**Kick-off: left five-finger robotic hand**

Our customers build collaborative arms and humanoids. They need a dexterous left hand that can pinch small parts, wrap round tools and carry a case by its handle. Plan for 2,000 hands a year.

**Motion.** Each finger closes on its own and curls round what it holds. The thumb moves across the palm and closes as two separate motions. Any full motion takes at most 0.5 s unloaded.

**Loads**
- 8 N at the centre of each finger pad, 10 N at the thumb pad.
- 1 kg held on the open thumb, at any point of its sweep.
- 28 kg hanging at rest in the hooked fingers, on a handle 26 mm in front of the knuckle axes.
- One million grasps.

**Size.** At most 220 mm long from the mounting face. The palm, without the thumb, is at most 100 mm wide and 45 mm thick. Mass is at most 750 g. Nothing may sit behind the mounting face except the plug's mate.

**Arm interface.** The arm's adapter has:
- a 17 mm pilot;
- four M3 screws on a 28.8 mm circle, 15° to either side of the palm's width axis;
- a 3 mm pin, 5.0 mm toward the thumb and 10.2 mm toward the palm from the centre.

An XT30 (2+2) plug in the centre brings 24 V DC and CAN. The supply is rated at 34 W.

**Behaviour.** All five tips report where they are touched. No wire shows outside. A grip can be held indefinitely with the drives below 60 °C. When the arm's stop circuit cuts the supply, a person must be able to open the fingers by hand.

**Environment.** Indoors, 10 to 35 °C, ordinary workshop dust, no washing down.

Processes and suppliers are open.

# The design

**Six motions inside a palm**

The brief asks for six independent motions: four fingers, the thumb's swing and the thumb's closing. Nothing may sit behind the wrist, so forearm motors with tendons are out.

A motor at each knuckle is the first idea. The motor that I need is 12 mm across and 23 mm long, and the fingers stand about 20 mm apart, so it doesn't fit across the joint. Tendons from motors in the palm would fit, but they only pull, and they wear where they bend round small radii. I choose six linear cylinders, identical except for their rigid rods.

Four cylinders lie side by side under their fingers. Their housings are 13 mm square, and the fan of the fingers brings the tails to a 16 mm pitch, which leaves about 3 mm for ribs. The fifth lies across the lower palm, because the thumb swings about an upright axis and a crank there wants a sideways push. The sixth rides inside the thumb, so its drive needn't cross the swing axis.

Separate drives for the fingertips would need a second layer of cylinders. The palm is 40 mm thick, and 13 mm more would break the 45 mm limit. So each fingertip follows its base through a link that crosses the hollow first segment, and the thumb's tip follows through two links beside its drive. That makes eleven joints from six drives.

**What 8 N at a fingertip asks of the rod**

The open finger is the hard case. The pad's centre is 58 mm from the base pin's axis, measured square to the force, and 37 mm from the tip's. The tip needs 8 × 37 = 296 N mm, so its link pulls 296 / 5.0 = 59 N. That pull adds 59 × 6.1 = 360 N mm at the base, and the total is 8 × 58 + 360 = 824 N mm. The rod's arm is 5.4 mm when open, so it needs 153 N, plus a few newtons for the return spring.

The motor gives 1.55 mN m at 0.33 A. With a 25:1 gear at 80% and a 1 mm lead at 90%, the rod gets 1.55 × 25 × 0.8 × 0.9 × 2π = 175 N, and 200 N at the peak. A plain screw at 30% efficiency would give only 58 N, and it wouldn't run back when someone opens the fingers by hand. That settles the ball screw.

At 45,000 rpm unloaded the rod moves at 30 mm/s. The strokes are 9.5 mm for a finger, 10.0 for the swing and 9.7 for the thumb base.

| Axis | Needed at the rod | Available |
|---|---|---|
| Finger, 8 N | about 157 N | 175 N (0.94 N m at 5.4 mm) |
| Thumb base, 10 N | 133 N mid-range; 158 N estimated at worst | 175 N (1.41 N m at 8.1 mm) |
| Thumb swing, 1 kg | 1.16 N m / 5.85 mm = 198 N, about 204 N with the return spring | 175 N moving, 200 N peak, 243 N at rest |

The last figure at rest is 1.55 × 25 × 2π, without losses. Friction only helps a drive that holds.

**Hanging 28 kg**

The handle puts 275 / 4 × 26 = 1.79 N m on each finger. The closed finger's arm is 7.6 mm, so the rod sees 235 N. The cylinder must carry this without loading the motor. Two 3 × 8 × 3.5 thrust bearings, rated at 590 N static, sit on either side of a web in a threaded brass ring. The screw's D-shaped end floats in the gear's hollow output, so no thrust passes through the gearbox.

The rods pull about 13.6 mm in front of the middle of the frame's plate. On a bare strip 16 mm wide and 2.3 thick that means 235 × 13.6 / 14.1 = 227 MPa, and die-cast A380 yields near 160. Ribs standing 9 mm off the plate between the cylinders take this bending. Beside a cable window one rib and 8 mm of plate are left, and see 235 × 10.8 / 56 + 235 / 37 = 52 MPa. The frame carries everything; the palm shell and back cover are skins of 1.4 mm.

Each knuckle bracket sits on two 2 mm dowels that share the pull, 118 N each. Two round holes would leave only about 0.02 mm for errors in their spacing. The frame therefore has one round hole and one slot, 2.6 mm long, pointing at the hole. It gives ±0.3 mm along the line of the dowels and still takes the pull across it.

**Pins, play and springs**

Apart from the thumb's swing, every finger and thumb pivot is a hardened 2 mm dowel, tight in one member (1.98 reamed) and running in the other (2.05). Bronze bushes line the finger pivots that would otherwise turn in cast aluminium. Torsion springs at the fingertips and in the thumb, and an extension spring at the swing, keep the pins on one side of their play. The tip spring gives an estimated 16 N mm open against 10 from the finger's weight.

The swing turns in two flanged 3 × 8 × 4 bearings about 21 mm apart. The steel yoke between them is ground to 0.04 mm of end play.

**Making 2,000 hands**

The frame, skins, brackets, segments and tips are die-cast in A380, up to 8,000 of a kind each year. That asks for draft of at least 0.5° and parting lines at natural steps: the bracket parts at its channel's floor, the first segment above its cheeks. Pivot bores are reamed in line afterwards.

Rod blocks and tail lugs have one constant profile, so they are pressed and sintered. Tail caps are metal injection moulded, the yoke is investment-cast and the links are laser-cut. Housings are sawn from square bar, then bored from the motor's end in one chucking, so that the motor, bearings and rod share an axis. Pads and the thumb's bellows are pressed silicone. Motors, ball screws, bearings, dowels and touch sensors are bought.

**Wires that bend with the joints**

Each cylinder carries its own driver board, which counts motor steps and finds zero from a ring magnet in the rod's head. A four-core lead runs to the main board under the back cover, where each drive has its own fuse. A fingertip's flex tail lies in a slack bow in the first segment, passes the base pin on a PTFE roller and plugs into that finger's driver. The thumb's leads run inside the bellows.

**Putting it together**

Each cylinder is built and run in on the bench. A finger is then pinned up with its bracket, cylinder and tail lug as one module, held by four screws from behind. The thumb goes in first, on a headed shaft from below; then come the fingers, main board, palm shell, bellows, back cover and wrist plate.

With the hand off the arm, three screws free the back cover and uncover the main board. A finger module's tail screws lie behind that board and the module leaves toward the palm, so board and shell must come off and the bellows' bond must be cut. I accept that for a closed thumb root.

**Check against the brief**

- Length: met, 199 mm. Palm: met, about 89 mm wide and 40 mm thick over pad and studs. Both are without the brakes, for which 21 mm of length and 11 mm of width are left; to be checked.
- Mass: about 650 g, summed piece by piece. It meets 750 g, but without the brakes, which may weigh 750 − 650 = 100 g together; to be weighed.
- 8 N per finger: met at the pad's centre, 157 N against 175, if gear and screw reach the efficiencies assumed above. At the sensor's far end it takes about 180 N, which is peak force only.
- 10 N at the thumb: not shown yet. The estimate of 158 N against 175 leaves under a tenth; to be tested. If it falls short, the gear's ratio must rise.
- 1 kg on the open thumb: missed for a long hold without brakes. At rest it is held, about 204 N against 243. That is just over the 200 N peak, so the thumb may not move the load at the ends of its sweep. Holding it there takes 204 / 243 × 0.33 = 0.28 A, which makes 0.28² × 12 = 0.94 W. By the heat estimated below that means some 35 + 0.94 / 0.33 × 15 = 78 °C. The thermistor would cut the current back before then and the load would sink, so the swing's brake must hold it.
- 28 kg hanging: missed for a long hold without brakes. Each rod sees 235 N, about 240 with the return spring, against 243; held but not lifted. It takes the full current and 1.3 W a motor, so how long it can hang is open. The margin is thin, and the ball screw's static rating must be confirmed; to be tested. Four times the heat estimated below means some 35 + 4 × 15 = 95 °C, so current alone won't do. Each of the six drives needs a spring-applied brake with a hand release, and room for it has to be worked out.
- 0.5 s: met unloaded; the slowest is the thumb's closing, 57° at 153°/s, in 0.37 s. That leaves 0.13 s for starting and stopping, to be timed.
- 34 W: met by a limit in the controller. All six drives at rated current would take 6 × 0.33 × 24 = 48 W, and the brakes will take current to stay open. So the controller shares out the current and keeps the whole hand to 1.4 A, which is 1.4 × 24 = 33.6 W. Only 1.2% is left for errors in measuring the current, so the limit must be set lower if they are larger. A loaded grasp is then slower.
- Holding below 60 °C: missed at the full grip without brakes. Half the rated current makes 0.165² × 12 = 0.33 W a motor. It holds 121 N at the rod, so about 6 N at an open finger's pad, not the full 8. I estimate 50 °C; to be tested. A thermistor cuts the current back from 55 °C, since 70 °C would be too late, and the brake must have taken over the grip by then.
- One million grasps: to be tested. They turn a finger's screw 2 × 9.5 = 19 million times. At a steady 157 N, screw and bearings need a dynamic rating of 157 × ∛19 = 419 N, which must be confirmed. The tip spring's wire reaches 1.14 × 32 × 39 / (π × 0.7³) = 1,320 MPa at each closing, where 1.14 allows for the coil's curvature, so its fatigue life must be worked out. Only a bush wipes each rod, so dust is a risk too, and a wiper must be designed.
- Opening by hand: the screws run back, but the force is to be tested. The price of having no brake is that a load drops when the supply is cut, so nobody may stand under it. That rule won't save a foot from 28 kg: the brakes must hold the load until a hand releases them.
- Touch at five tips, plug, and the adapter's pilot, screws and pin: met, with 6 × 12 cells in each tip and the wrist plate's holes at the brief's places.
- Hidden wiring: missed when a finger or the thumb bends, because its flex tail then shows at the back of the finger's knuckle and of either's tip joint. Thin silicone covers there must hide it; their shape has to be worked out and their drag on the joints tested.
- Nothing behind the mounting face: met. M3 cap heads on the wrist plate's own four screws would stand out by 3 mm, and the adapter has no pockets for them. So these four are countersunk M2.5 screws, whose heads lie 0.1 mm below the face of the 2.8 mm plate. One of them sits 5.2 mm from the adapter's pin. An M3's countersink, 6.9 mm wide, would run into the lead-in of the pin's hole; the M2.5's leaves 5.2 − 2.9 − 1.8 = 0.5 mm of metal at the face. The smaller screws are enough, because the arm's own M3 screws pass through the plate into the frame and carry the load.

Two weak spots remain. With the thumb fully closed at the outer end of its swing it meets the index side of the palm, and the controller must keep out of that corner. The wrist plate sits on two round dowel holes with 0.02 mm of room, so their positions need measuring on the first articles, and one hole must become a slot, as at the brackets.

The model that follows doesn't yet have the brakes, the covers over the flex tails, the rod wipers or the wrist plate's slot, and all must be in before its release.

design.py (build123d, millimetres) builds the pieces and their assembly, and ends with product, the parts list, where each made piece names the folder of its shop programs. Part 1 of 3:

FILE: design.py
"""Five-finger dexterous hand, left: 11 joints, six of them driven by ball-screw cylinders.

z runs from the wrist to the fingertips, the palm looks to -y, the thumb is at -x.
"""
import math
from bisect import bisect
from functools import cache
from itertools import accumulate

from build123d import *


DRAFT = 1.0  # degrees, on die-cast walls
FINE_DRAFT = 0.5  # degrees, on the small castings and metal mouldings
GLUE_LINE = 0.04
PIN = 2.0  # every pivot is a hardened m6 dowel, tight in one member
TIGHT = 0.02  # a dowel's seat is reamed so much under
PIN_SEAT, PIN_SLIP, PIN_RUN = PIN - TIGHT, 2.02, 2.05  # reamed holes in which it sticks, locates and turns
LEAD_IN = 0.3  # chamfer at the mouth by which a pin goes in
BUSH_D, BUSH_FIT, BUSH_L = 3.0, 0.03, 1.8  # bronze bush where it would turn in cast aluminium; its bore closes by 0.02
PITCH = {1.6: 0.35, 2: 0.4, 2.5: 0.45, 3: 0.5, 7: 0.5, 10: 0.5}
CLEARANCE = {1.6: 1.8, 2: 2.2, 2.5: 2.7, 3: 3.4}
COUNTERSINK = {2: 4.7, 2.5: 5.8}

# ---- Palm: shell in front of y = 0, cover behind it
WALL = 1.4
PALM_BASE = 7.2
PALM_ROWS = [  # z, thumb side, little-finger side, front, height of the cover's side, crease x, crease y, crown y
    (PALM_BASE, -27.5, 27.0, 12.5, 7.0, 10.0, 14.8, 15.0),
    (9.7, -31.1, 32.0, 14.4, 8.4, 13.0, 16.4, 16.8),
    (13.3, -34.8, 37.0, 16.5, 9.8, 17.3, 17.4, 18.2),
    (18.3, -38.6, 40.5, 18.2, 11.0, 21.5, 17.8, 18.7),
    (25.4, -41.2, 42.1, 18.8, 12.0, 25.3, 17.9, 18.8),
    (41.0, -43.2, 43.4, 18.8, 12.8, 28.8, 17.9, 18.8),
    (62.0, -44.3, 43.4, 18.2, 12.6, 29.6, 17.8, 18.7),
    (85.0, -43.5, 43.0, 16.8, 10.8, 29.0, 16.7, 17.8),
    (103.5, -41.9, 42.4, 15.9, 8.2, 28.6, 14.4, 15.6),
    (121.0, -39.8, 41.7, 15.4, 5.4, 27.6, 11.4, 12.6),
]
PALM_LEVELS = (PALM_BASE, 8.4, 9.7, 11.3, 13.3, 15.6, 18.3, 21.5, 25.4, 32, 37, 41, 45, 51, 62, 73, 85, 95, 103.5, 112, 121)
PALM_CORNER = 11.5
ARCH = [(-48, 106.0), (-40.2, 109.7), (-27, 114.5), (-6.5, 117.9), (14.6, 115.1), (28.5, 110.2), (48, 101.6)]  # x, z of the top
ARCH_CHAMFER = 0.9
BOSS_R, BOSS_BORE_R, BOSS_FOOT, BOSS_TOP = 18.25, 16.9, 2.8, 17.5
BOSS_LUG_W, BOSS_LUG_H, BOSS_LUG_IN = 7.0, 5.0, 11.9  # tapped lug inside each half of the boss
PANEL = [(21.6, 123), (20.4, 90), (18.9, 67), (17.0, 46), (14.9, 34), (10.8, 24.4), (5.3, 19.2), (-0.3, 17.8),
         (-6.5, 19.5), (-11.7, 25.3), (-15.9, 36), (-18.2, 50), (-19.2, 71), (-19.3, 98), (-19.3, 123)]  # x, z of the raised U
PANEL_RISE, PANEL_BEVEL = 0.7, 1.6
WINDOW_Z, WINDOW_W, WINDOW_H, WINDOW_FLANGE = 33.8, 10.4, 3.4, 1.2
PAD_T = 1.1
PAD_UPPER = [(-50, 98.0), (-36, 98.3), (-24, 98.6), (-14, 98.5), (-3, 97.3), (8.6, 95.0), (14, 92.3), (17, 88.7), (18.4, 84.8), (19.9, 73),
             (21.3, 61), (22.6, 50.8), (24, 45.3), (26, 42.0), (29.8, 38.9), (34.5, 35.8), (40, 32.6), (50, 28)]  # x, z of the pad's edge
PAD_LOWER = [(50, 14.2), (36, 15.0), (29, 15.7), (20, 16.8), (10, 17.9), (0, 18.4), (-10, 17.4), (-18.5, 15.4), (-27, 12.6), (-50, 4)]
PAD_END, PAD_CORNER = -1.0, (31.6, 2.2)  # y at which the pad ends on both sides; z and radius of its corner below the little finger
RIM_W = 2.6  # bevelled rim along the pad's upper edge
STUD_D, STUD_H, STUD_STEP, STUD_ROW, STUD_ORIGIN = 2.1, 0.6, 2.07, 2.19, (-7.6, 92.0)
STUD_ROWS = [(-12, 2), (-11, 5), (-12, 6), (-11, 7), (-12, 8), (-7, 9), (-6, 10), (-5, 9), (-4, 10), (-3, 9), (-2, 10), (-1, 9), (0, 10), (1, 11), (0, 10), (1, 11),
             (0, 10), (1, 11), (0, 10), (1, 11), (0, 12), (1, 11), (0, 12), (1, 13), (0, 12), (1, 13), (0, 14), (1, 15), (0, 16), (1, 17), (0, 16), (1, 17)]  # first and last step of each row
OPENING_X, OPENING_Y, OPENING_Z = -18.0, -2.6, (23.0, 74.0)  # for the thumb, under the pad
PALM_SCREWS = [(-19.0, 108.3), (0.4, 108.3), (19.3, 104.6)]  # x, z
POST_TOP = -12.6  # y at which the shell's bosses meet the frame's posts
SIDE_SCREW_Y, SIDE_SCREW_Z, SIDE_PAD = 7.6, 77.3, 2.2

# ---- Wrist
PLATE_D, PLATE_T, PLATE_HOLE, PLATE_CHAMFER, PLATE_EDGE = 37.0, 2.8, 17.0, 0.8, 0.3
WRIST_CIRCLE = 28.8  # four countersunk M2.5 into the frame's foot
WRIST_DOWELS, WRIST_DOWEL_L = [(4.8, 9.7), (4.8, -9.7)], 6.0  # from the foot into the plate, which fits one way only
MOUNT_ANGLES, MOUNT_PIN, MOUNT_PIN_D = (15, 165, 195, 345), (-5.0, -10.2), 3.0  # for the arm's adapter: four free M3 on the same circle, the plate's H7 bore as pilot, an H7 pin hole
PLUG_W, PLUG_T, PLUG_L, PLUG_Z, PLUG_LEDGE = 14.6, 5.2, 10.0, 1.2, 1.0  # XT30 (2+2) supply and CAN plug

# ---- Frame
FRAME_Y, FRAME_T = 7.3, 2.3
FRAME_OUTLINE = [(-13.8, 10), (13.8, 10), (14.0, 11.4), (19, 11.7, 3), (33.5, 19, 4), (38.7, 22.0, 1), (40.1, 29, 3), (40.4, 43.3, 1), (34.0, 44.2, 2), (37.9, 95.5, 1), (36.6, 98, 2), (36.6, 103.3, 1), (26, 107.5, 4),
                 (12, 111, 4), (2, 113, 3), (-2, 115, 2), (-16, 115, 2), (-22, 110.5, 3), (-35.0, 106.9, 1), (-35.0, 101, 2), (-36.8, 98.5, 1), (-36.8, 23, 3), (-36.2, 18.9, 0.5), (-27, 16, 3), (-19, 11.7, 3), (-14.0, 11.4)]  # x, z
BEVEL_X, BEVEL_SLOPE, BEVEL_Z = (-31.8, 33.6), 0.38, ((10, 22.5), (90, 120))  # the plate's back falls away at its corners, to clear the cover by 0.5
RIB_T, RIB_FILLET, RIB_Y, RIB_Z = 2.3, 0.5, -2.8, (24.0, 41.3)  # thickness and fillet at the plate, front edge; the two cross ribs beside the swing cylinder
RIB_FEET, RIB_ENDS = (-16.9, -1.2, 15.1), [((-32.9, RIB_Z[1]), (-36.4, 99.0)), ((31.8, RIB_Z[1]), (36.5, 96.0))]  # x of those between the finger cylinders; the outer two
FLOOR_Y, FLOOR_X = 5.5, (-20.0, 38.7)  # the plate is thicker where the swing cylinder cuts the ribs
FOOT_R, FOOT_H = 16.75, 8.5
GUSSET_X, GUSSET_Y = 10.9, -8.0
LUG_R, LUG_T, LUG_Z = 5.8, 3.0, (19.5, 41.5)  # the two that carry the thumb's swing bearings
POST_D = 5.0
EAR_IN, EAR_H, EAR_Y = 35.0, 7.0, 4.8
EAR_STOCK, EAR_PLAY = 0.3, 0.05  # the ears and the cover's pads are milled to fit
NEST_H, NEST_W, NEST_PLAY = 0.8, 1.2, 0.1  # rim that locates a finger's tail lug
WAY_W, WAY_Z = 10.0, (-47.0, -29.0)  # cable windows behind the fingers, from their base pins

# ---- Boards
MAIN_W, MAIN_Z, MAIN_T, MAIN_Y, MAIN_CORNER = 54.0, (23.0, 78.0), 1.0, 10.9, 6.0
MAIN_SCREWS = [(-15.5, 27.0), (15.5, 27.0), (-23.5, 66.0), (23.5, 66.0)]  # x, z
DRIVER_W, DRIVER_Z, DRIVER_T = 12.0, (10.0, 52.0), 0.8
DRIVER_SCREWS = [(-4.2, 42.0), (4.2, 49.6)]  # x, z on the cylinder
DRIVER_SOCKET, TOUCH_SOCKET = 39.0, (-2.0, 51.6)  # z of the lead's mouth; x, z of the touch sensor's
FINGER_SOCKETS, SUPPLY_SOCKET, SWING_SOCKET, THUMB_SOCKET = (-19.5, -6.5, 6.5, 19.5), 4.0, -7.5, 43.0  # x along the top and bottom edges, z on the thumb's side

# ---- Cylinder: along z from its tail pin, the driver board toward +y
BODY, BODY_CORNER, BODY_Z = 13.0, 1.0, (3.9, 59.2)
SNOUT_D, SNOUT_Z = 10.5, 52.2  # the front end is turned round, to clear the shell's corners
CAP_Z, SPIGOT_L, FORK_GAP, FORK_W, FORK_R = 2.9, 0.3, 4.8, 9.0, 2.7
CAP_SCREWS = [(5.15, 5.15), (-5.15, -5.15)]
MOTOR_D, MOTOR_L, GEAR_L, MOTOR_BORE = 12.0, 23.0, 8.0, 12.03
MOTOR_Z = BODY_Z[0] + SPIGOT_L + 0.05  # it lies between the cap's spigot and a shoulder
MOTOR_FACE = MOTOR_Z + MOTOR_L
OUTPUT_D, OUTPUT_L = 4.5, 3.0  # the gear's hollow output
TANG_D, TANG_FLAT, TANG_L, TANG_PLAY = 2.2, 0.8, 2.4, 0.05  # the screw's D end floats in it
TAIL_WAY, NIB_L = (5.0, 3.6, 1.6), 1.6  # notch for the motor's flex tail: width, length, corner; the tail's outlet keys the motor in it
BEARING_D, BEARING_W, WASHER_T, BEARING_Z, WEB_T = 8.0, 3.5, 1.0, 29.2, 1.0  # F3-8M thrust bearings, one on each side of the ring's web
SHOULDER_Z = BEARING_Z + BEARING_W + WEB_T
COLLAR_Z = SHOULDER_Z + BEARING_W
RING_D, RING_BORE, RING_L, RING_NOSE, RING_PILOT, RING_SLOT = 10.0, 3.05, 5.9, 2.0, 9.0, (1.5, 0.7)  # threaded ring that carries them; its slot's width and depth
LOCK_L, LOCK_FLATS = 1.5, 5.5  # ISO 4035 M3
GUIDE_D, GUIDE_END = BEARING_D, 57.3
SCREW_D, SCREW_LEAD, SCREW_Z, COLLAR_D, COLLAR_L = 3.0, 1.0, (MOTOR_FACE + 0.15, 55.3), 5.2, 0.7
NUT_D, NUT_L, NUT_NOSE, NUT_NOSE_L, NUT_Z = 7.8, 0.5, 7.0, 6.0, 38.1  # the ball nut's flange and its threaded body; NUT_Z: drawn right in
NUT_PILOT, NUT_PILOT_L = 7.1, 0.8  # centres the rod on it
ROD_D, ROD_BORE, ROD_BORE_L, HEAD_D, HEAD_L = 3.94, 3.3, 17.8, 7.85, 8.2
MAGNET_D, MAGNET_BORE, MAGNET_L = 6.0, 4.0, 1.0  # inside the rod's head
GLAND_D, GLAND_BORE, GLAND_FLANGE, GLAND_FLANGE_L = 5.5, 4.0, 7.0, 0.5  # its bore closes by 0.025 as it is pressed in
GLAND_Z = GUIDE_END + 0.2  # the rod's head stops on the housing, short of the bush
FINGER_REACH, THUMB_REACH = 70.1, 62.0  # tail pin to rod pin, drawn right in
EYE_END, STUD_L, STUD_RELIEF = 2.2, 4.0, 1.4
TAIL_LUG_T, TAIL_FOOT, TAIL_FOOT_T, TAIL_SCREWS = 4.4, 9.5, 4.5, (0.0, 6.5)

# ---- Finger: from its base pin, (y, z) in its own plane
KNUCKLE_Y = 0.3
FINGERS = {  # x and z of the base pin, fan, range of the base joint, speed
    "index": (-29.6, 122.5, -3.5, 72.3, 213),
    "middle": (-9.1, 128.7, 0.0, 72.9, 208),
    "ring": (10.9, 123.6, 3.0, 73.1, 202),
    "little": (30.4, 119.7, 5.0, 72.6, 201),
}
FINGER_W, FINGER_BACK, FIRST_L = 15.5, 7.0, 28.8
DRIVE_PIN, LINK_ROOT, LINK_TIP = (-5.4, 6.2), (4.7, 4.5), (-6.5, 2.7)  # LINK_TIP: from the tip's pin
FINGER_TAIL = (DRIVE_PIN[0], DRIVE_PIN[1] - 80.0)
CHANNEL_W, CHANNEL_Y, BRACKET_FRONT, BRACKET_TOP, BRACKET_FOOT = 12.7, 2.8, -7.3, 2.7, -11.0
TANG_W, TANG_END, TANG_SCREWS = 12.4, -21.5, [(-2.6, -17.5), (2.6, -17.5)]
HEEL_END, HEEL_Y = -28.0, 4.1  # the tang runs on, thinner, behind the cylinder's board
HEEL_DOWELS = [(-3.6, -25.0), (3.6, -25.0)]  # aim the finger on the frame and take the rod's pull
HEEL_SLOT = 2.6  # length of the frame's slot for the second dowel; it points at the first one's hole
LINK_T, LINK_W, LINK_EYE, LINK_GAP, ROOT_FORK_W, TIP_FORK_W = 2.0, 2.8, 2.0, 2.3, 5.2, 8.4
STEP_Z, CHEEK_W, CHEEK_GAP, CHEEK_R, CHEEK_FRONT = 7.7, 12.4, 8.3, 2.5, -7.5
FIRST_TOP, FIRST_FRONT, FIRST_ROOM_W, FIRST_FLOOR = 31.6, -8.0, 11.7, 9.3
FIRST_RAKE = [(-10, 25.2), (-5.0, 25.2), (-1.9, FIRST_TOP, 2.0)]  # the segment's top, from the palm side up
RIM_CHAMFER, STEP_CHAMFER = 0.6, 0.9  # round the ends of segments and tips; under the first segment's step
FIRST_DIP = 22.1  # where its front is scooped out for the tip's fork
GRIP_T, GRIP_EDGE, GRIP_GROOVES, GRIP_PITCH = 0.8, -5.0, 8, 1.45
GROOVE_W, GROOVE_DEPTH = 0.4, 0.25
BLOCK_W, BLOCK_T, BLOCK_L = 7.8, 4.0, 7.5
TIP_ROWS = [  # palm-side y, z, back y, z, half width, from the tip's pin
    (-9.2, 3.0, 7.4, 0.5, 7.7), (-11.0, 8.6, 5.4, 7.0, 7.7), (-12.6, 12.4, 2.8, 13.0, 7.7), (-14.8, 15.2, -0.2, 18.4, 7.7),
    (-19.0, 18.8, -5.2, 24.3, 7.9), (-24.0, 22.6, -11.0, 29.8, 8.0), (-29.6, 28.4, -18.7, 35.3, 7.7), (-33.2, 34.4, -25.0, 39.4, 6.6),
    (-34.3, 38.2, -28.7, 41.1, 4.6), (-33.7, 40.2, -31.3, 41.5, 2.0)]
TIP_FULL, TIP_LEAN = (2.7, 3.2), 38.0
TIP_BASE = [(12, 3.4), (0.5, 3.4), (-15, 10.5)]
TIP_SEAT = [(-36.6, 45.0), (-15.8, 22.6), (-13.8, 16.0), (-15.5, 10.5)]  # where the pad meets the metal
TIP_GROOVES, TIP_GROOVE_PITCH, TIP_GROOVE_FROM = 21, 1.4, 20.8
WHORL = 2.0  # the last groove arches over the others, so far from the seat
TIP_HUB_W, TIP_HUB_R = 11.5, 2.6
ROLLER, NAIL_GUARD = (2.05, 4.0, 8.0), (3.0, 3.6, 3.0)  # bore, outside and length of the sleeves that guard the sensors' flex tails
SENSOR_W, SENSOR_L, SENSOR_T = 10.2, 15.4, 1.2  # carries the 9.6 x 14.4 array
SPRING_R, SPRING_ROOM, TAIL_ROOM = 2.15, 6.8, 3.4

# ---- Thumb: swings about an upright axis; its own y points back to that axis
SWING_AT, SWING_NOW, SWING_RANGE = (-30.0, -8.3), -29.0, (-41, 39)
CRANK_R, SWING_Z, SWING_TAIL_X = 7.8, 33.0, 37.2
SWING_SHAFT, SWING_BEARING = 3.0, (8.0, 4.0, 9.5, 0.9)  # F693: outside, width, flange, its width
SWING_SEAT, SWING_RING, SWING_SHAFT_L = SWING_BEARING[0] - 0.01, 5.0, 25.0  # SWING_RING: outside of the inner ring, of the yoke's shoulders and of the shaft's head
YOKE_HUB_D, YOKE_WEB, YOKE_BOSS_R, CRANK_R_END, CRANK_T, CRANK_GAP = 6.0, 4.3, 2.7, 2.2, 2.2, 4.5
YOKE_SHOULDER, YOKE_STOCK, YOKE_PLAY = 0.4, 0.3, 0.04  # its shoulders are ground to this end play between the bearings
GRUB_Z, GRUB_L, GRUB_BOSS = 26.1, 3.0, (4.2, 4.6)  # M2 set screw on the swing shaft; its boss's diameter and reach
SWING_HOOK, FRAME_HOOK, HOOK_HOLE, HOOK_EAR = (3.8, -6.4, 26.0), (24.0, -10.5, 22.0), 1.2, 1.7  # eyes of the swing's spring, on the yoke and on the frame
THUMB_PIN, THUMB_LEAN, THUMB_RANGE = (-65.7, 91.7), 46.0, (-26, 31)  # y, z of the tip's pin; the long segment from upright
# (y, z) along the long segment, from the tip's pin; y toward the pad
THUMB_BASE, THUMB_TAIL, THUMB_ROD, THUMB_LEVER = (-13.8, -79.2), (-3.5, -78.3), (-3.0, -11.0), (-8.6, -0.3)
THUMB_DOWEL = (0.0, -5.7)
THUMB_SCREWS = [(-18.3, -48.0), (-18.3, -63.0)]
THUMB_BULGE, THUMB_BULGE_Z = 1.8, (-41.0, -35.0)  # under the bellows the back wall steps out, so that the cylinder can rock with its board
THUMB_W, THUMB_FRONT, THUMB_BACK, THUMB_CORNER, THUMB_WALL = 18.0, 5.2, -14.5, 4.5, 1.3
THUMB_END = [(8, 0.2), (2.2, 2.9, 2.5), (-3.0, 2.6, 3.0), (-9.0, -3.0, 4.0), (-17, -2.3)]  # the segment's far end
THUMB_LINK_T, THUMB_LINK_X = 0.8, 6.7
THUMB_GRIP_Z, THUMB_GRIP_EDGE, THUMB_GRIP_GROOVES = (-12.2, 0.6), 2.6, 8
LEVER_W, LEVER_HUB_R, NAIL_PIN, LEVER_HOLE = 13.2, 2.8, (-7.9, 3.7), (-5.2, -3.3)
LEVER_PEG_R, LEVER_RECESS, LEVER_RECESS_W = 1.8, 1.3, 6.0  # the spring's leg lies in a recess of its outer side and bears on a peg round the link pin
LEVER_OPEN, LEVER_RELIEF = 33.0, 3.2  # its flank is hollowed to this radius where it meets the spring's coil, turned so far open
NAIL_ROWS = [  # thumb tip: pad-side y, z, back y, z, half width, from its pin, z upright
    (1.5, -5.0, -19.9, -9.0, 9.4), (-0.2, 1.0, -20.8, -2.0, 9.4), (-1.7, 6.0, -21.7, 4.0, 9.5), (-3.4, 10.6, -22.5, 10.0, 9.5), (-5.7, 16.0, -23.3, 16.0, 9.4),
    (-9.4, 22.3, -24.1, 21.5, 8.7), (-13.7, 26.6, -24.4, 25.2, 7.0), (-18.0, 28.7, -24.1, 27.6, 4.6), (-21.2, 29.3, -23.1, 28.9, 1.8)]
NAIL_FULL = (3.0, 3.0)
NAIL_BASE = [(3, 7.6), (-4.6, 4.6, 3.0), (-13.2, -5.6, 3.0), (-16, -6.8, 2.0), (-19, -4.8, 2.0), (-26, -4.6)]
NAIL_SEAT = [(-27, 28.4), (-21.6, 25.9), (-16.3, 21.9), (-11.7, 16.3), (-8.7, 12.2), (-6.4, 10.7), (0, 10.2)]
NAIL_GROOVES = 19
NAIL_HOLE = (-17.9, -5.6)  # y, z of the blind hole under its back skirt
BELLOWS_WALL, SLEEVE_WALL, CREST_W, CREST_RISE = 0.75, 1.05, 1.9, 0.6
BELLOWS_RINGS = [  # top y, z, bottom y, z, half width, fullness above and below, shift toward the palm: the root, four crests with a valley between each two, the cone
    (3.0, 75.2, 3.0, 21.6, 17.8, 3.4, 3.4, 0), (-5.0, 75.6, -5.5, 20.2, 18.6, 3.4, 3.4, 0.3),
    (-11.7, 77.6, -13.0, 14.7, 22.0, 3.0, 2.9, 1.0), (-14.7, 68.8, -18.4, 20.6, 17.2, 2.9, 3.0, 0.8),
    (-16.7, 74.8, -24.9, 19.6, 22.1, 2.8, 2.7, 1.2), (-20.6, 66.8, -29.0, 28.8, 16.6, 2.8, 2.5, 1.2),
    (-22.3, 73.2, -36.4, 28.2, 20.8, 2.6, 2.5, 1.3), (-26.8, 68.0, -39.0, 38.2, 15.4, 2.7, 2.4, 1.3),
    (-27.6, 73.7, -47.3, 40.9, 17.9, 2.4, 2.4, 1.3), (-35.0, 74.6, -52.6, 52.6, 13.4, 2.8, 2.8, 0.6), (-42.2, 78.9, -59.0, 61.2, 11.1, 3.8, 3.8, 0)]
SLEEVE_Z, SLIT_Y, SLIT_W, SLIT_L = (-24.0, -12.4), -4.5, 2.0, 9.6
FLANGE_T, COLLAR_W = 0.8, 0.8  # the root is bonded by an inward flange, whose collar enters the pad's hole


# ---------------------------------------------------------------- places

def turned(point, degrees):
    c, s = math.cos(math.radians(degrees)), math.sin(math.radians(degrees))
    return point[0] * c - point[1] * s, point[0] * s + point[1] * c


def plus(a, b):
    return a[0] + b[0], a[1] + b[1]


def at(place, x=0.0, y=0.0, z=0.0):
    """A point of that place, in the product's frame."""
    return [round(v, 4) for v in (place * Pos(x, y, z)).position]


def way(place, x=0.0, y=0.0, z=0.0):
    return [round(b - a, 6) for a, b in zip(place.position, (place * Pos(x, y, z)).position)]


def aimed(tail, head):
    """On (y, z) tail, with z turned toward head."""
    return Pos(0, *tail) * Rot(math.degrees(math.atan2(tail[0] - head[0], head[1] - tail[1])), 0, 0)


KNUCKLE = {name: Location((x, KNUCKLE_Y, z), (0, fan, 0)) for name, (x, z, fan, *_) in FINGERS.items()}
FINGERTIP = {name: place * Pos(0, 0, FIRST_L) for name, place in KNUCKLE.items()}
YOKE = Pos(*SWING_AT) * Rot(0, 0, SWING_NOW)
NAIL = YOKE * Pos(0, *THUMB_PIN)
THUMB = NAIL * Rot(THUMB_LEAN, 0, 0)
YOKE_BASE, YOKE_TAIL = (plus(THUMB_PIN, turned(p, THUMB_LEAN)) for p in (THUMB_BASE, THUMB_TAIL))
LEVER_PIN = turned(THUMB_LEVER, THUMB_LEAN)
CRANK = turned((0, CRANK_R), -SWING_NOW)  # x, y on the yoke
TAIL_HEIGHT = FRAME_Y - KNUCKLE_Y - FINGER_TAIL[0]
SWING_TAIL, SWING_PIN = (SWING_TAIL_X, FRAME_Y - TAIL_HEIGHT), plus(SWING_AT, (0, CRANK_R))
SWING_WAY = (SWING_PIN[0] - SWING_TAIL[0], SWING_PIN[1] - SWING_TAIL[1], 0)
CYLINDER = {name: place * Pos(0, *FINGER_TAIL) for name, place in KNUCKLE.items()}
CYLINDER["swing"] = Plane((*SWING_TAIL, SWING_Z), x_dir=(0, 0, -1), z_dir=SWING_WAY).location
CYLINDER["thumb"] = THUMB * aimed(THUMB_TAIL, THUMB_ROD) * Rot(0, 0, 180)
TAIL_LUG = [*(CYLINDER[name] for name in FINGERS), Plane((*SWING_TAIL, SWING_Z), x_dir=(0, 0, 1), z_dir=(-1, 0, 0)).location]
OUT = {name: DRIVE_PIN[1] - FINGER_TAIL[1] - FINGER_REACH for name in FINGERS}  # how far each rod stands out
OUT["swing"] = math.dist(SWING_TAIL, SWING_PIN) - THUMB_REACH
OUT["thumb"] = math.dist(THUMB_TAIL, THUMB_ROD) - THUMB_REACH
WRIST_SCREWS = [turned((WRIST_CIRCLE / 2, 0), 45 + 90 * k) for k in range(4)]
MOUNT_SCREWS = [turned((WRIST_CIRCLE / 2, 0), angle) for angle in MOUNT_ANGLES]
SWING_FACES = (LUG_Z[0] + LUG_T + SWING_BEARING[3], LUG_Z[1] - SWING_BEARING[3])  # of its two bearings
YOKE_Z = (SWING_FACES[0] + YOKE_PLAY / 2, SWING_FACES[1] - YOKE_PLAY / 2)


# ---------------------------------------------------------------- outlines, lofts and holes

def lean(depth, degrees=DRAFT):
    return depth * math.tan(math.radians(degrees))


def outline(points):
    """A face through corners (a, b), or (a, b, radius) where they are rounded."""
    corners, ends = [Vector(*p[:2]) for p in points], []
    for k, p in enumerate(points):
        here = corners[k]
        if len(p) < 3 or not p[2]:
            ends.append((here,))
            continue
        a, b = (corners[k - 1] - here).normalized(), (corners[(k + 1) % len(points)] - here).normalized()
        half = math.acos(a.dot(b)) / 2
        reach = p[2] / math.tan(half)
        ends.append((here + a * reach, here + (a + b).normalized() * (p[2] / math.sin(half) - p[2]), here + b * reach))
    edges = []
    for this, after in zip(ends, ends[1:] + ends[:1]):
        if len(this) == 3:
            edges.append(Edge.make_three_point_arc(*this))
        if (after[0] - this[-1]).length > 1e-5:
            edges.append(Edge.make_line(this[-1], after[0]))
    face = Face(Wire(edges))
    return face if face.normal_at().Z > 0 else -face


def both_sides(points):
    """Corners on the +x side, and their mirror image."""
    return [*points, *((-p[0], *p[1:]) for p in reversed(points))]


def oblong(a0, a1, b0, b1, radius=0.0):
    return outline([(a0, b0, radius), (a1, b0, radius), (a1, b1, radius), (a0, b1, radius)])


def prism(face, axis, start, end, taper=0.0):
    """The face, whose axes are (y, z), (x, z) or (x, y), drawn along "x", "y" or "z"."""
    plane = {"x": Plane.YZ.offset(start), "y": Plane.XZ.offset(-start), "z": Plane.XY.offset(start)}[axis]
    run = Vector(*((end - start) * (axis == k) for k in "xyz"))
    face = plane * face
    if face.normal_at().dot(run) < 0:
        face = -face
    return Solid.extrude_taper(face, run, taper) if taper else Solid.extrude(face, run)


def wedge(face, half, taper):
    """A (y, z) face drawn to both sides of x = 0, with draft."""
    return prism(face, "x", 0, half, taper).fuse(prism(face, "x", 0, -half, taper))


def read(rows, x):
    """The row at x, on curves that pass through the rows and never overshoot them."""
    steps = [b[0] - a[0] for a, b in zip(rows, rows[1:])]
    rates = [[(v - u) / h for u, v in zip(a, b)] for a, b, h in zip(rows, rows[1:], steps)]
    slopes = [rates[0], *([2 * p * q / (p + q) if p * q > 0 else 0 for p, q in zip(a, b)] for a, b in zip(rates, rates[1:])), rates[-1]]
    k = min(max(bisect([r[0] for r in rows], x) - 1, 0), len(steps) - 1)
    t, h = (x - rows[k][0]) / steps[k], steps[k]
    return [(1 + 2 * t) * (1 - t) ** 2 * a + t * (1 - t) ** 2 * h * p + t * t * (3 - 2 * t) * b + t * t * (t - 1) * h * q
            for a, b, p, q in zip(rows[k], rows[k + 1], slopes[k], slopes[k + 1])]


def ring(y0, z0, y1, z1, half, full, draft=0.0):
    """A section from (y0, z0) to (y1, z1), half wide to each side of x = 0. full, at each end: 2 an ellipse, 4 nearly square."""
    middle, arm, edges = Vector(0, y0 + y1, z0 + z1) / 2, Vector(0, y0 - y1, z0 - z1) / 2, []
    slope = lean(half, draft) / arm.length
    for side in (1, -1):
        turns = [k * math.pi / 400 for k in range(401)]
        powers = [2 / full[side * math.cos(t) < 0] for t in turns]
        rise = [abs(math.sin(t)) ** p if 0 < t < turns[-1] else 0 for t, p in zip(turns, powers)]
        fine = [middle + (arm * ((1 - slope * r) * math.copysign(abs(math.cos(t)) ** p, math.cos(t))) + Vector(half * r, 0, 0)) * side for t, r, p in zip(turns, rise, powers)]
        run = [0, *accumulate((b - a).length for a, b in zip(fine, fine[1:]))]
        spots = [(bisect(run, s := run[-1] * k / 12) - 1, s) for k in range(1, 12)]
        points = [fine[0], *(fine[i] + (fine[i + 1] - fine[i]) * ((s - run[i]) / (run[i + 1] - run[i])) for i, s in spots), fine[-1]]
        ways = [(Vector(half * out, 0, 0) - arm * slope).normalized() * (side * run[-1] / 12) for out in (1, -1)]
        edges.append(Edge.make_spline(points, ways, parameters=list(range(13)), scale=False))
    return Wire(edges)


def shrunk(row, by):
    """The row of a section that lies so far inside this one."""
    y0, z0, y1, z1, half = row[:5]
    f = by / math.hypot(y1 - y0, z1 - z0)
    return (y0 + (y1 - y0) * f, z0 + (z1 - z0) * f, y1 - (y1 - y0) * f, z1 - (z1 - z0) * f, half - by, *row[5:])


def sculpted(rows, full, inset=0.0):
    """A fingertip's skin, through sections at even steps."""
    run = [0, *accumulate(max(math.dist(a[:2], b[:2]), math.dist(a[2:4], b[2:4]), 1.5 * abs(a[4] - b[4])) for a, b in zip(rows, rows[1:]))]
    table = [(s, *row) for s, row in zip(run, rows)]
    return Solid.make_loft([ring(*shrunk(read(table, run[-1] * k / 15)[1:], inset), full, 2 * DRAFT) for k in range(16)])


def skin_rim(builder, below):
    """The edges at which a fingertip's skin ends, below that height."""
    left, right = (face.edges() for face in builder.faces().sort_by(SortBy.AREA)[-2:])
    return [edge for edge in (*left, *right) if (edge in left) != (edge in right) and edge.center().Z < below]


def hole(place, along, d, depth, **words):
    """depth: of the full diameter. words: tap (the thread's depth), ream, countersink (its diameter), through."""
    return {"at": list(place), "along": list(along), "d": d, "depth": depth, **words}


def drilled(holes):
    """What drills, taps, reamers and countersinks take away."""
    out = []
    for h in holes:
        r, depth = h["d"] / 2, h["depth"]
        core = r - PITCH[h["d"]] / 2 if "tap" in h else r
        mouth = h.get("countersink", 0) / 2
        side = [(mouth, -0.4), (mouth, 0), (r, mouth - r)] if mouth else [(r, -0.4)]
        side += [(r, h["tap"]), (core, h["tap"]), (core, depth)] if h.get("tap", depth) < depth else [(r, depth)]
        section = outline([(0, -0.4), *side, (0, depth + (0 if h.get("through") else 0.6 * core))])
        out.append(Plane(h["at"], z_dir=h["along"]) * Solid.revolve(Plane.XZ * section, 360, Axis.Z))
    return out


def reamed(place, along, d, depth, through=True):
    """A pin's hole, with a lead-in at its mouth."""
    return hole(place, along, d, depth, ream=True, through=through, countersink=round(d + 2 * LEAD_IN, 1))


def pin_hole(point, width, d=PIN_SEAT):
    """Reamed from +x, through a piece of that width."""
    return reamed((width / 2, *point), (-1, 0, 0), d, width)


def bush_hole(width):
    """Along x; the bushes have a lead-in of their own."""
    return hole((width / 2, 0, 0), (-1, 0, 0), BUSH_D, width, ream=True, through=True)


def lathed(points):
    """A round piece about z, from its (r, z) outline."""
    with BuildPart() as piece:
        with BuildSketch(Plane.XZ):
            Polygon(*points, align=None)
        revolve(axis=Axis.Z)
    return piece.part


def sleeve(bore, outside, length, chamfer_by=0.0):
    r, c = outside / 2, chamfer_by
    return lathed([(bore / 2, 0), *([(r - c, 0), (r, c), (r, length - c), (r - c, length)] if c else [(r, 0), (r, length)]), (bore / 2, length)])


# ---------------------------------------------------------------- palm

def palm_row(z, inset=0.0):
    """The palm's sizes at z, so far under its skin."""
    row, low, high = read(PALM_ROWS, z), read(PALM_ROWS, z - 0.4), read(PALM_ROWS, z + 0.4)
    deep = [inset * math.hypot(1, (b - a) / 0.8) for a, b in zip(low, high)]
    sides = 0.5 if inset < -0.5 else 1  # the pad thins toward the seam
    return (z, row[1] + sides * deep[1], row[2] - sides * deep[2], row[3] - deep[3], row[4] - 0.6 * deep[4], row[5] - 0.25 * inset, row[6] - 1.05 * deep[6], row[7] - deep[7])


def front_y(x, z, inset=0.0):
    """The y of the shell's face."""
    _, x0, x1, front, *_ = palm_row(z, inset)
    r, off = PALM_CORNER - inset, lean(front - PALM_CORNER, 2 * DRAFT)
    over = min(max(x - (x1 - off - r), (x0 + off + r) - x, 0), r)
    return -front + r - math.sqrt(r * r - over * over)


def back_y(x, z):
    """The y of the cover's crown."""
    *_, crease_x, crease_y, crown = palm_row(z)
    return crown - (crown - crease_y) * (x / crease_x) ** 2


@cache
def palm_skin(side, inset=0.0):
    """The solid palm in front of (-1) or behind (1) the seam. With an inset it reaches 1 past the seam."""
    wires, past = [], -side * bool(inset)
    for level in PALM_LEVELS:
        z, x0, x1, front, wall_top, crease_x, crease_y, crown = palm_row(level + inset * max(0, 1 - (level - PALM_BASE) / 12), inset)
        if side < 0:
            r, off = PALM_CORNER - inset, lean(front, 2 * DRAFT)
            section = outline([(x0, past), (x0 + off, -front, r), (x1 - off, -front, r), (x1, past)]).outer_wire()
        else:
            off = lean(wall_top, 2 * DRAFT)
            corners = [(-crease_x, crease_y), (x0 + off, wall_top), (x0, past), (x1, past), (x1 - off, wall_top), (crease_x, crease_y)]
            section = Wire([*(Edge.make_line(a, b) for a, b in zip(corners, corners[1:])), Edge.make_three_point_arc(corners[-1], (0, crown), corners[0])])
        wires.append(Pos(0, 0, z) * Rot(side * DRAFT * max(0, 1 - (level - PALM_BASE) / 8), 0, 0) * section)  # the floor has draft too
    return Solid.make_loft(wires)


def above_arch(side, drop=0.0):
    """All that lies above the palm's arched top, which falls away from the seam."""
    wires = []
    for y in (-2 * side, 24 * side):
        arch = Edge.make_spline([(x, y, z - drop - lean(y * side, 1.5 * DRAFT)) for x, z in ARCH])
        a, b = arch @ 0, arch @ 1
        corners = [b, Vector(b.X, y, 130), Vector(a.X, y, 130), a]
        wires.append(Wire([arch, *(Edge.make_line(p, q) for p, q in zip(corners, corners[1:]))]))
    return Solid.make_loft(wires, ruled=True)


@cache
def palm_room(side, depth=WALL):
    """The hollow of the shell or the cover, with that of the wrist boss."""
    boss = Pos(0, 0, BOSS_FOOT - 1) * Solid.make_cylinder(BOSS_BORE_R + WALL - depth, BOSS_TOP - BOSS_FOOT + 1)
    return palm_skin(side, depth).cut(above_arch(side, depth)).fuse(boss)


def knuckle_notches(side):
    """Where the knuckle brackets pass the top wall; each widens toward the seam."""
    w = FINGER_W / 2 + 0.2
    if side < 0:
        plan = outline(both_sides([(w + 0.1, 3), (w - 0.2, BRACKET_FRONT - 3.2, 4.5)]))
    else:
        plan = outline(both_sides([(w + 0.25, -3), (w + 0.05, FINGER_BACK + 0.3, 3.4)]))
    return [place * prism(plan, "z", -17.5, -3) for place in KNUCKLE.values()]


def boss_lug(side):
    """The tapped lug by which the wrist plate holds a half of the boss"""
    w = BOSS_LUG_W / 2
    return prism(outline(both_sides([(w, side * BOSS_LUG_IN, 1.0), (w + 0.2, side * (BOSS_BORE_R + 0.4))])), "z", BOSS_FOOT, BOSS_FOOT + BOSS_LUG_H)


def half_boss(side):
    return prism(oblong(-30, 30, 0, side * 30), "z", 0, 30) & Pos(0, 0, BOSS_FOOT) * Solid.make_cylinder(BOSS_R, BOSS_TOP - BOSS_FOOT + 2.5)


def pad_prism():
    upper, lower = (Edge.make_spline([(x, z) for x, z in points]) for points in (PAD_UPPER, PAD_LOWER))
    return prism(Face(Wire([upper, Edge.make_line(upper @ 1, lower @ 0), lower, Edge.make_line(lower @ 1, upper @ 0)])), "y", -30, 5)


def pad_rim():
    """The bevelled bead that guards the pad's upper edge."""
    edge, sections = Edge.make_spline([(x, z) for x, z in PAD_UPPER]), []
    fine = edge.positions([k / 400 for k in range(401)])

    def on_side(z, which):
        return Vector(palm_row(z)[which] - lean(3, 2 * DRAFT) * (2 * which - 3), PAD_END - 0.5, z)

    spots = [Vector(p.X, front_y(p.X, p.Y), p.Y) for p in fine if palm_row(p.Y)[1] + 0.6 < p.X < palm_row(p.Y)[2] - 0.6]
    path = [on_side(spots[0].Z, 1), *spots, on_side(spots[-1].Z - 0.2, 2)]
    run = [0, *accumulate((b - a).length for a, b in zip(path, path[1:]))]

    def point(s):
        k = min(max(bisect(run, s) - 1, 0), len(path) - 2)
        return path[k] + (path[k + 1] - path[k]) * ((s - run[k]) / (run[k + 1] - run[k]))

    for k in range(41):
        s = run[-1] * k / 40
        p, ahead = point(s), (point(s + 1) - point(s - 1)).normalized()
        _, x0, x1, front, *_ = palm_row(p.Z)
        out = Vector(p.X - min(max(p.X, x0 + PALM_CORNER), x1 - PALM_CORNER), min(p.Y + front - PALM_CORNER, -0.5), 0).normalized()
        away = out.cross(ahead).normalized()
        out = ahead.cross(away)
        high = PAD_T * (1 - 0.5 * abs(out.X)) - 0.1
        sections.append(Wire.make_polygon([p + away * a + out * b for a, b in ((-0.8, -0.5), (-0.8, high), (0.5, high), (RIM_W + 1.1, -0.5))]))
    return Solid.make_loft(sections)


def thumb_opening():
    """Under the pad and the bellows"""
    return prism(oblong(-55, OPENING_X, *OPENING_Z, 7.0), "y", OPENING_Y, -26, -2 * DRAFT)


@cache
def cast_palm_shell():
    with BuildPart() as shell:
        add(palm_skin(-1))
        add(above_arch(-1), mode=Mode.SUBTRACT)
        chamfer(arch_edges(shell), ARCH_CHAMFER)
        add(half_boss(-1))
        add(pad_rim().cut(pad_prism()))
        add([palm_room(-1), *knuckle_notches(-1), thumb_opening()], mode=Mode.SUBTRACT)
        add(boss_lug(-1))
        for x, z in PALM_SCREWS:  # bosses behind the countersinks
            with BuildSketch(Plane.XZ.offset(-POST_TOP)), Locations((x, z)):
                Circle(POST_D / 2 + 0.3)
            extrude(amount=POST_TOP - front_y(x, z) - WALL / 2, taper=-3 * DRAFT)
    return shell.part


def arch_edges(builder):
    top = max(builder.faces(), key=lambda f: f.center().Z)
    return [edge for edge in top.edges() if abs(edge.center().Y) > 0.5]


def lug_hole(side):
    return hole((0, side * WRIST_CIRCLE / 2, BOSS_FOOT), (0, 0, 1), 2, BOSS_LUG_H, tap=BOSS_LUG_H, through=True)


def palm_shell_holes():
    return [lug_hole(-1), *(hole((x, front_y(x, z), z), (0, 1, 0), CLEARANCE[2.5], POST_TOP - front_y(x, z), countersink=COUNTERSINK[2.5], through=True) for x, z in PALM_SCREWS)]


def make_palm_shell():
    with BuildPart() as shell:
        add(cast_palm_shell())
        add(drilled(palm_shell_holes()), mode=Mode.SUBTRACT)
    return shell.part


def raised_panel():
    """The U-shaped field on the cover, with its bevel."""
    edge = Edge.make_spline(PANEL)
    marks = [edge.param_at_point(p) for p in PANEL]
    marks = sorted([*marks, *((a + b) / 2 for a, b in zip(marks, marks[1:]))])
    wires = []
    for inward, height in ((-0.5, None), (-0.5, -0.25), (PANEL_BEVEL + 0.5, PANEL_RISE + 0.25), (PANEL_BEVEL + 0.5, None)):
        flat = [edge @ t + (edge % t).cross(Vector(0, 0, 1)) * inward for t in marks]
        points = [Vector(p.X, (5 if inward < 0 else 25) if height is None else back_y(p.X, p.Y) + height, p.Y) for p in flat]
        wires.append(Wire([Edge.make_spline(points, parameters=marks), Edge.make_line(points[-1], points[0])]))
    return Solid.make_loft(wires, ruled=True) & Pos(0, PANEL_RISE, 0) * palm_skin(1)


def side_wall_x(which, y=SIDE_SCREW_Y):
    """The x of the cover's side at its screw: 1 the thumb's side, 2 the other."""
    return palm_row(SIDE_SCREW_Z)[which] - lean(y, 2 * DRAFT) * (2 * which - 3)


def pad_face_x(which, play=0.0):
    """The x of the milled pad behind that screw, or of the frame's ear beside it."""
    return round(side_wall_x(which), 1) - (2 * which - 3) * (SIDE_PAD + play)


PAD_FACE_Y = FRAME_Y + FRAME_T + 0.5  # the pads are milled as far as this y


def window_slot():
    return prism(oblong(-WINDOW_W / 2, WINDOW_W / 2, WINDOW_Z - WINDOW_H / 2, WINDOW_Z + WINDOW_H / 2, WINDOW_H / 2 - 0.01), "y", 15, 22)


WINDOW_SEAT = back_y(0, WINDOW_Z) - WALL - 0.4


@cache
def cast_back_cover():
    with BuildPart() as cover:
        add(palm_skin(1))
        add(above_arch(1), mode=Mode.SUBTRACT)
        chamfer(arch_edges(cover), ARCH_CHAMFER)
        add(raised_panel().cut(above_arch(1, ARCH_CHAMFER + 0.1)))
        add(half_boss(1))
        add([palm_room(1), *knuckle_notches(1)], mode=Mode.SUBTRACT)
        add(boss_lug(1))
        for which, s in ((1, -1), (2, 1)):  # pads behind the countersinks
            top = palm_row(SIDE_SCREW_Z)[4] - 0.5
            plan = outline([(side_wall_x(which, y) - s * d, y) for y, d in ((2, 0.7), (2, SIDE_PAD + EAR_STOCK), (top, SIDE_PAD + EAR_STOCK), (top, 0.7))])
            add(prism(plan, "z", SIDE_SCREW_Z - EAR_H / 2, SIDE_SCREW_Z + EAR_H / 2))
        with BuildSketch(Plane.XZ.offset(-WINDOW_SEAT)), Locations((0, WINDOW_Z)):  # flat seat for the window
            SlotOverall(WINDOW_W + 2 * WINDOW_FLANGE + 1, WINDOW_H + 2 * WINDOW_FLANGE + 1)
        extrude(amount=-1.0)
        add(window_slot(), mode=Mode.SUBTRACT)
    return cover.part


def back_cover_holes():
    return [lug_hole(1), *(hole((side_wall_x(which), SIDE_SCREW_Y, SIDE_SCREW_Z), (-s, 0, 0), CLEARANCE[2], SIDE_PAD + 0.1, countersink=COUNTERSINK[2], through=True) for which, s in ((1, -1), (2, 1)))]

def make_back_cover():
    with BuildPart() as cover:
        add(cast_back_cover())
        add(prism(oblong(*(pad_face_x(which) for which in (1, 2)), 1, PAD_FACE_Y), "z", SIDE_SCREW_Z - EAR_H / 2 - 1, SIDE_SCREW_Z + EAR_H / 2 + 1), mode=Mode.SUBTRACT)
        add(drilled(back_cover_holes()), mode=Mode.SUBTRACT)
    return cover.part


WINDOW_FLANGE_T = 1.0


def make_light_window():
    """z points out of the cover."""
    with BuildPart() as window:
        with BuildSketch():
            SlotOverall(WINDOW_W + 2 * WINDOW_FLANGE, WINDOW_H + 2 * WINDOW_FLANGE)
        extrude(amount=-WINDOW_FLANGE_T, taper=DRAFT)
        with BuildSketch():
            SlotOverall(WINDOW_W - 0.1, WINDOW_H - 0.1)
        extrude(amount=back_y(0, WINDOW_Z) + PANEL_RISE - WINDOW_SEAT - 0.2, taper=DRAFT)
    return window.part


def pad_hole(less=0.0):
    """The thumb's way through the pad, inside the root of the bellows"""
    low, high = (OPENING_Z[0] - 1.2 + less, 10.2 - less), (OPENING_Z[1] + 0.9 - less, 13.7 - less)
    return YOKE * prism(outline([(16.4 - less, *low), (16.4 - less, *high), (less - 17.2, *high), (less - 17.6, *low)]), "y", 6, -25)


def glued_skin():
    """The shell's face with the glue on it."""
    return palm_skin(-1).scale(1 + GLUE_LINE / 25, about=(0, 0, PALM_ROWS[5][0]))


@cache
def make_palm_pad():
    with BuildPart() as pad:
        add(palm_skin(-1, -PAD_T))
        add(pad_prism(), mode=Mode.INTERSECT)
        add(prism(outline([(-30, 4), (-13, 4), (-11, 14.6), (PAD_END, 16.5, 7.0), (PAD_END, 110), (-30, 110)]), "x", -50, 50), mode=Mode.INTERSECT)
        z, r = PAD_CORNER
        corner = oblong(PAD_END - r, 0, z - r, z + r).cut(oblong(-10, PAD_END + 0.01, 20, z, r))
        add([glued_skin(), pad_hole(), prism(corner.face(), "x", 38, 50)], mode=Mode.SUBTRACT)
        studs = [(STUD_ORIGIN[0] + k * STUD_STEP, STUD_ORIGIN[1] - n * STUD_ROW) for n, (first, last) in enumerate(STUD_ROWS) for k in range(first, last + 1, 2)]
        add([Solid.make_cylinder(STUD_D / 2, STUD_H + 0.5, Plane((x, front_y(x, z, -PAD_T) + 0.5, z), z_dir=(0, -1, 0))) for x, z in studs])
    return pad.part


def wrist_plate_holes():
    foot = BOSS_FOOT - PLATE_T
    seats = [*((2, 0, s * WRIST_CIRCLE / 2) for s in (1, -1)), *((2.5, *spot) for spot in WRIST_SCREWS)]
    return [hole((x, y, foot), (0, 0, 1), CLEARANCE[d], PLATE_T, countersink=COUNTERSINK[d], through=True) for d, x, y in seats]


def wrist_pin_holes():
    foot = BOSS_FOOT - PLATE_T
    return [*(reamed((x, y, BOSS_FOOT), (0, 0, -1), PIN_SLIP, PLATE_T) for x, y in WRIST_DOWELS), reamed((*MOUNT_PIN, foot), (0, 0, 1), MOUNT_PIN_D, PLATE_T)]


def make_wrist_plate():
    foot, r, bore = BOSS_FOOT - PLATE_T, PLATE_D / 2, PLATE_HOLE / 2
    with BuildPart() as plate:
        add(lathed([(bore, foot + LEAD_IN), (bore + LEAD_IN, foot), (r - PLATE_CHAMFER, foot), (r, foot + PLATE_CHAMFER), (r, BOSS_FOOT - PLATE_EDGE), (r - PLATE_EDGE, BOSS_FOOT), (bore, BOSS_FOOT)]))
        with Locations(Plane((0, 0, foot), z_dir=(0, 0, -1))):
            with Locations(*MOUNT_SCREWS):
                Hole(CLEARANCE[3] / 2)
        add(drilled([*wrist_plate_holes(), *wrist_pin_holes()]), mode=Mode.SUBTRACT)
    return plate.part


# ---------------------------------------------------------------- fingers

def bracket_channel(top=BRACKET_TOP + 0.5):
    w = CHANNEL_W / 2
    return prism(outline(both_sides([(w + lean(12, FINE_DRAFT), CHANNEL_Y - 12), (w, CHANNEL_Y)])), "z", TANG_END - 1, top)


@cache
def cast_knuckle_bracket():
    w, y, z = FINGER_W / 2, *LINK_ROOT
    with BuildPart() as bracket:
        with BuildSketch(Plane.XY.offset(BRACKET_FOOT - 1)):
            add(outline(both_sides([(w - lean(11, FINE_DRAFT) - 0.05, BRACKET_FRONT, 0.5), (w, CHANNEL_Y), (w - 0.08, FINGER_BACK, 4.1)])))
        extrude(amount=BRACKET_TOP - BRACKET_FOOT + 2)
        with BuildSketch(Plane.YZ):
            add(outline([(BRACKET_FRONT - 0.01, -9.0, 1.2), (-4.9, BRACKET_FOOT + 0.2, 1.2), (CHANNEL_Y, BRACKET_FOOT), (8, BRACKET_FOOT + 0.1),
                         (8, BRACKET_TOP - 0.1), (CHANNEL_Y, BRACKET_TOP), (BRACKET_FRONT - 0.01, 0.6, 2.0)]))
        extrude(amount=FINGER_W, both=True, mode=Mode.INTERSECT)
        add(bracket_channel(), mode=Mode.SUBTRACT)
        with BuildSketch(Plane.XZ.offset(-CHANNEL_Y)):  # the tang that is screwed to the frame
            add(outline(both_sides([(TANG_W / 2, BRACKET_FOOT + 0.25), (TANG_W / 2, TANG_END, 2.0)])))
        extrude(amount=CHANNEL_Y - FINGER_BACK, taper=DRAFT)
        with BuildSketch(Plane.XZ.offset(-HEEL_Y)):
            add(outline(both_sides([(TANG_W / 2 - 0.4, TANG_END + 2), (TANG_W / 2 - 0.4, HEEL_END, 1.5)])))
        extrude(amount=HEEL_Y - FINGER_BACK, taper=DRAFT)
        with BuildSketch(Plane.YZ):  # the lugs of the coupling link
            add(outline([(CHANNEL_Y, 2), (y + LINK_EYE, 2), (y + LINK_EYE, z + LINK_EYE - 0.05, 1.8), (CHANNEL_Y, z + LINK_EYE)]))
        extrude(amount=ROOT_FORK_W / 2, both=True)
        with BuildSketch(Plane.XZ.offset(-CHANNEL_Y)):
            add(oblong(-LINK_GAP / 2, LINK_GAP / 2, z - LINK_EYE - 0.3, 9))
        extrude(amount=-5, taper=-FINE_DRAFT, mode=Mode.SUBTRACT)
    return bracket.part


def knuckle_bracket_holes():
    deep = FINGER_BACK - CHANNEL_Y
    return [pin_hole((0, 0), FINGER_W), pin_hole(LINK_ROOT, ROOT_FORK_W), *(reamed((x, FINGER_BACK, z), (0, -1, 0), PIN_SEAT, FINGER_BACK - HEEL_Y) for x, z in HEEL_DOWELS),
            *(hole((x, FINGER_BACK, z), (0, -1, 0), 2, deep, tap=deep, through=True) for x, z in TANG_SCREWS)]


def make_knuckle_bracket():
    with BuildPart() as bracket:
        add(cast_knuckle_bracket())
        add(drilled(knuckle_bracket_holes()), mode=Mode.SUBTRACT)
    return bracket.part


def first_core(grow=0.0):
    """The first segment's section under its pad."""
    return oblong(-FINGER_W / 2 + 0.5 - grow, FINGER_W / 2 - 0.5 + grow, FIRST_FRONT - grow, 4, 3.6 + grow)


def first_rake():
    """What lies above the first segment's sloping top, and the scoop in its front."""
    return [prism(outline([*FIRST_RAKE, (10, FIRST_TOP), (10, 40), (-10, 40)]), "x", -10, 10),
            prism(outline(both_sides([(7.6, FIRST_RAKE[0][1] + 1), (5.7, FIRST_DIP, 2.6)])), "y", -10, GRIP_EDGE + 0.3)]


def first_fork():
    """The room between the first segment's cheeks, and the slots for the link and its lugs."""
    def slot(w, top, r, y0, y1):
        return prism(outline(both_sides([(w / 2 + lean(top + 4, FINE_DRAFT), -4), (w / 2, top, r)])), "y", y0, y1)
    return [slot(CHEEK_GAP, FIRST_FLOOR + 0.01, 0.5, -10, CHANNEL_Y), slot(ROOT_FORK_W + 1.6, 7.2, 1.2, 0, 9), slot(LINK_T + 0.8, 12.8, 1.2, 0, 9)]


@cache
def cast_first_segment():
    w, high = FINGER_W / 2, FIRST_TOP - STEP_Z + 1
    with BuildPart() as segment:
        with BuildSketch(Plane.XY.offset(STEP_Z)):
            add(outline(both_sides([(w, GRIP_EDGE), (w, FINGER_BACK, 4.4)])))
        extrude(amount=high, taper=FINE_DRAFT)
        add(first_rake()[0], mode=Mode.SUBTRACT)
        rims = [edge for edge in segment.edges() if edge.center().Y > GRIP_EDGE + 0.3 and edge.length < high / 2]
        chamfer([edge for edge in rims if edge.center().Z < FIRST_FLOOR], STEP_CHAMFER)
        rims = [edge for edge in segment.edges() if edge.center().Z > FIRST_RAKE[0][1] + 0.5]
        chamfer([edge for edge in rims if edge.center().Y > FINGER_BACK - 1 or abs(edge.center().X) > 1], RIM_CHAMFER)
        add(prism(first_core(), "z", STEP_Z, STEP_Z + high, FINE_DRAFT))
        add(first_rake(), mode=Mode.SUBTRACT)
        with BuildSketch(Plane.XY.offset(FIRST_FLOOR)):
            add(outline(both_sides([(FIRST_ROOM_W / 2, FIRST_FRONT + 1.3, 2.2), (FIRST_ROOM_W / 2, FINGER_BACK - 1.45, 2.8)])))
        extrude(amount=high, taper=-FINE_DRAFT, mode=Mode.SUBTRACT)
        cheeks = prism(outline(both_sides([(CHEEK_W / 2, CHEEK_FRONT, 0.7), (CHEEK_W / 2, FINGER_BACK - 0.05, 2.9)])), "z", STEP_Z + STEP_CHAMFER, -4, FINE_DRAFT)
        side = outline([(0, 9), (0, STEP_Z), (-9, STEP_Z), (-9, -1.7), (CHEEK_R, -CHEEK_R - 0.15, CHEEK_R), (CHEEK_R + 0.1, BRACKET_TOP + 0.15), (9, BRACKET_TOP + 0.15), (9, 9)])
        add(cheeks & prism(side, "x", -9, 9))
        add(first_fork(), mode=Mode.SUBTRACT)
    return segment.part


def first_segment_holes():
    return [bush_hole(CHEEK_W), pin_hole(DRIVE_PIN, CHEEK_W), pin_hole((0, FIRST_L), FINGER_W - 2 * lean(FIRST_L - STEP_Z, FINE_DRAFT))]


def make_first_segment():
    with BuildPart() as segment:
        add(cast_first_segment())
        add(drilled(first_segment_holes()), mode=Mode.SUBTRACT)
    return segment.part


@cache
def make_segment_pad():
    with BuildPart() as pad:
        add(prism(first_core(GRIP_T), "z", STEP_Z, FIRST_TOP, FINE_DRAFT))
        add(prism(first_core(GLUE_LINE), "z", STEP_Z, FIRST_TOP + 1, FINE_DRAFT), mode=Mode.SUBTRACT)
        add([*first_rake(), prism(oblong(-10, 10, GRIP_EDGE - GLUE_LINE, 10), "z", 0, 40)], mode=Mode.SUBTRACT)
        with BuildSketch(Plane.XZ):  # room for the rod-end block
            add(outline(both_sides([(BLOCK_W / 2 + 1.6, STEP_Z - 0.4), (BLOCK_W / 2 + 0.1, FIRST_FLOOR - 0.5, 1.0)])))
        extrude(amount=10, mode=Mode.SUBTRACT)
        floor = prism(first_core(GRIP_T - GROOVE_DEPTH), "z", STEP_Z, FIRST_TOP, FINE_DRAFT)
        levels = [STEP_Z + 2.7 + k * GRIP_PITCH for k in range(GRIP_GROOVES)]
        add([prism(oblong(-10, 10, -10, GRIP_EDGE - 0.9), "z", z, z + GROOVE_W).cut(floor) for z in levels], mode=Mode.SUBTRACT)
    return pad.part


@cache
def pressed_rod_block():
    """From its pin, hanging down."""
    r = BLOCK_T / 2
    with BuildPart() as block:
        with BuildSketch(Plane.YZ):
            add(outline([(-r, -BLOCK_L, 0.3), (r, -BLOCK_L, 0.3), (r, r, r), (-r, r, r)]))
        extrude(amount=BLOCK_W / 2, both=True)
    return block.part


def rod_block_holes():
    return [hole((0, 0, -BLOCK_L), (0, 0, 1), 2.5, STUD_L + 1.4, tap=STUD_L + 0.6), pin_hole((0, 0), BLOCK_W, PIN_RUN)]


def make_rod_block():
    with BuildPart() as block:
        add(pressed_rod_block())
        add(drilled(rod_block_holes()), mode=Mode.SUBTRACT)
    return block.part


FINGER_LINK_L = math.dist(LINK_ROOT, plus(LINK_TIP, (0, FIRST_L)))
THUMB_LINK_L = math.dist(THUMB_TAIL, THUMB_LEVER)


def link_outline(length):
    """A bar with an eye at each end, along x."""
    with BuildSketch() as bar:
        Rectangle(length, LINK_W, align=(Align.MIN, Align.CENTER))
        with Locations((0, 0), (length, 0)):
            Circle(LINK_EYE)
        fillet([v for v in bar.vertices() if abs(abs(v.Y) - LINK_W / 2) < 1e-4], 2.0)
    return bar.sketch


def link_holes(length, thickness, far):
    return [hole((x, 0, thickness), (0, 0, -1), d, thickness, ream=True, through=True) for x, d in ((0, PIN_RUN), (length, far))]


def make_finger_link():
    bar = link_outline(FINGER_LINK_L)
    with BuildPart() as link:
        extrude(bar, amount=LINK_T)
        add(drilled(link_holes(FINGER_LINK_L, LINK_T, PIN_RUN)), mode=Mode.SUBTRACT)
    return link.part
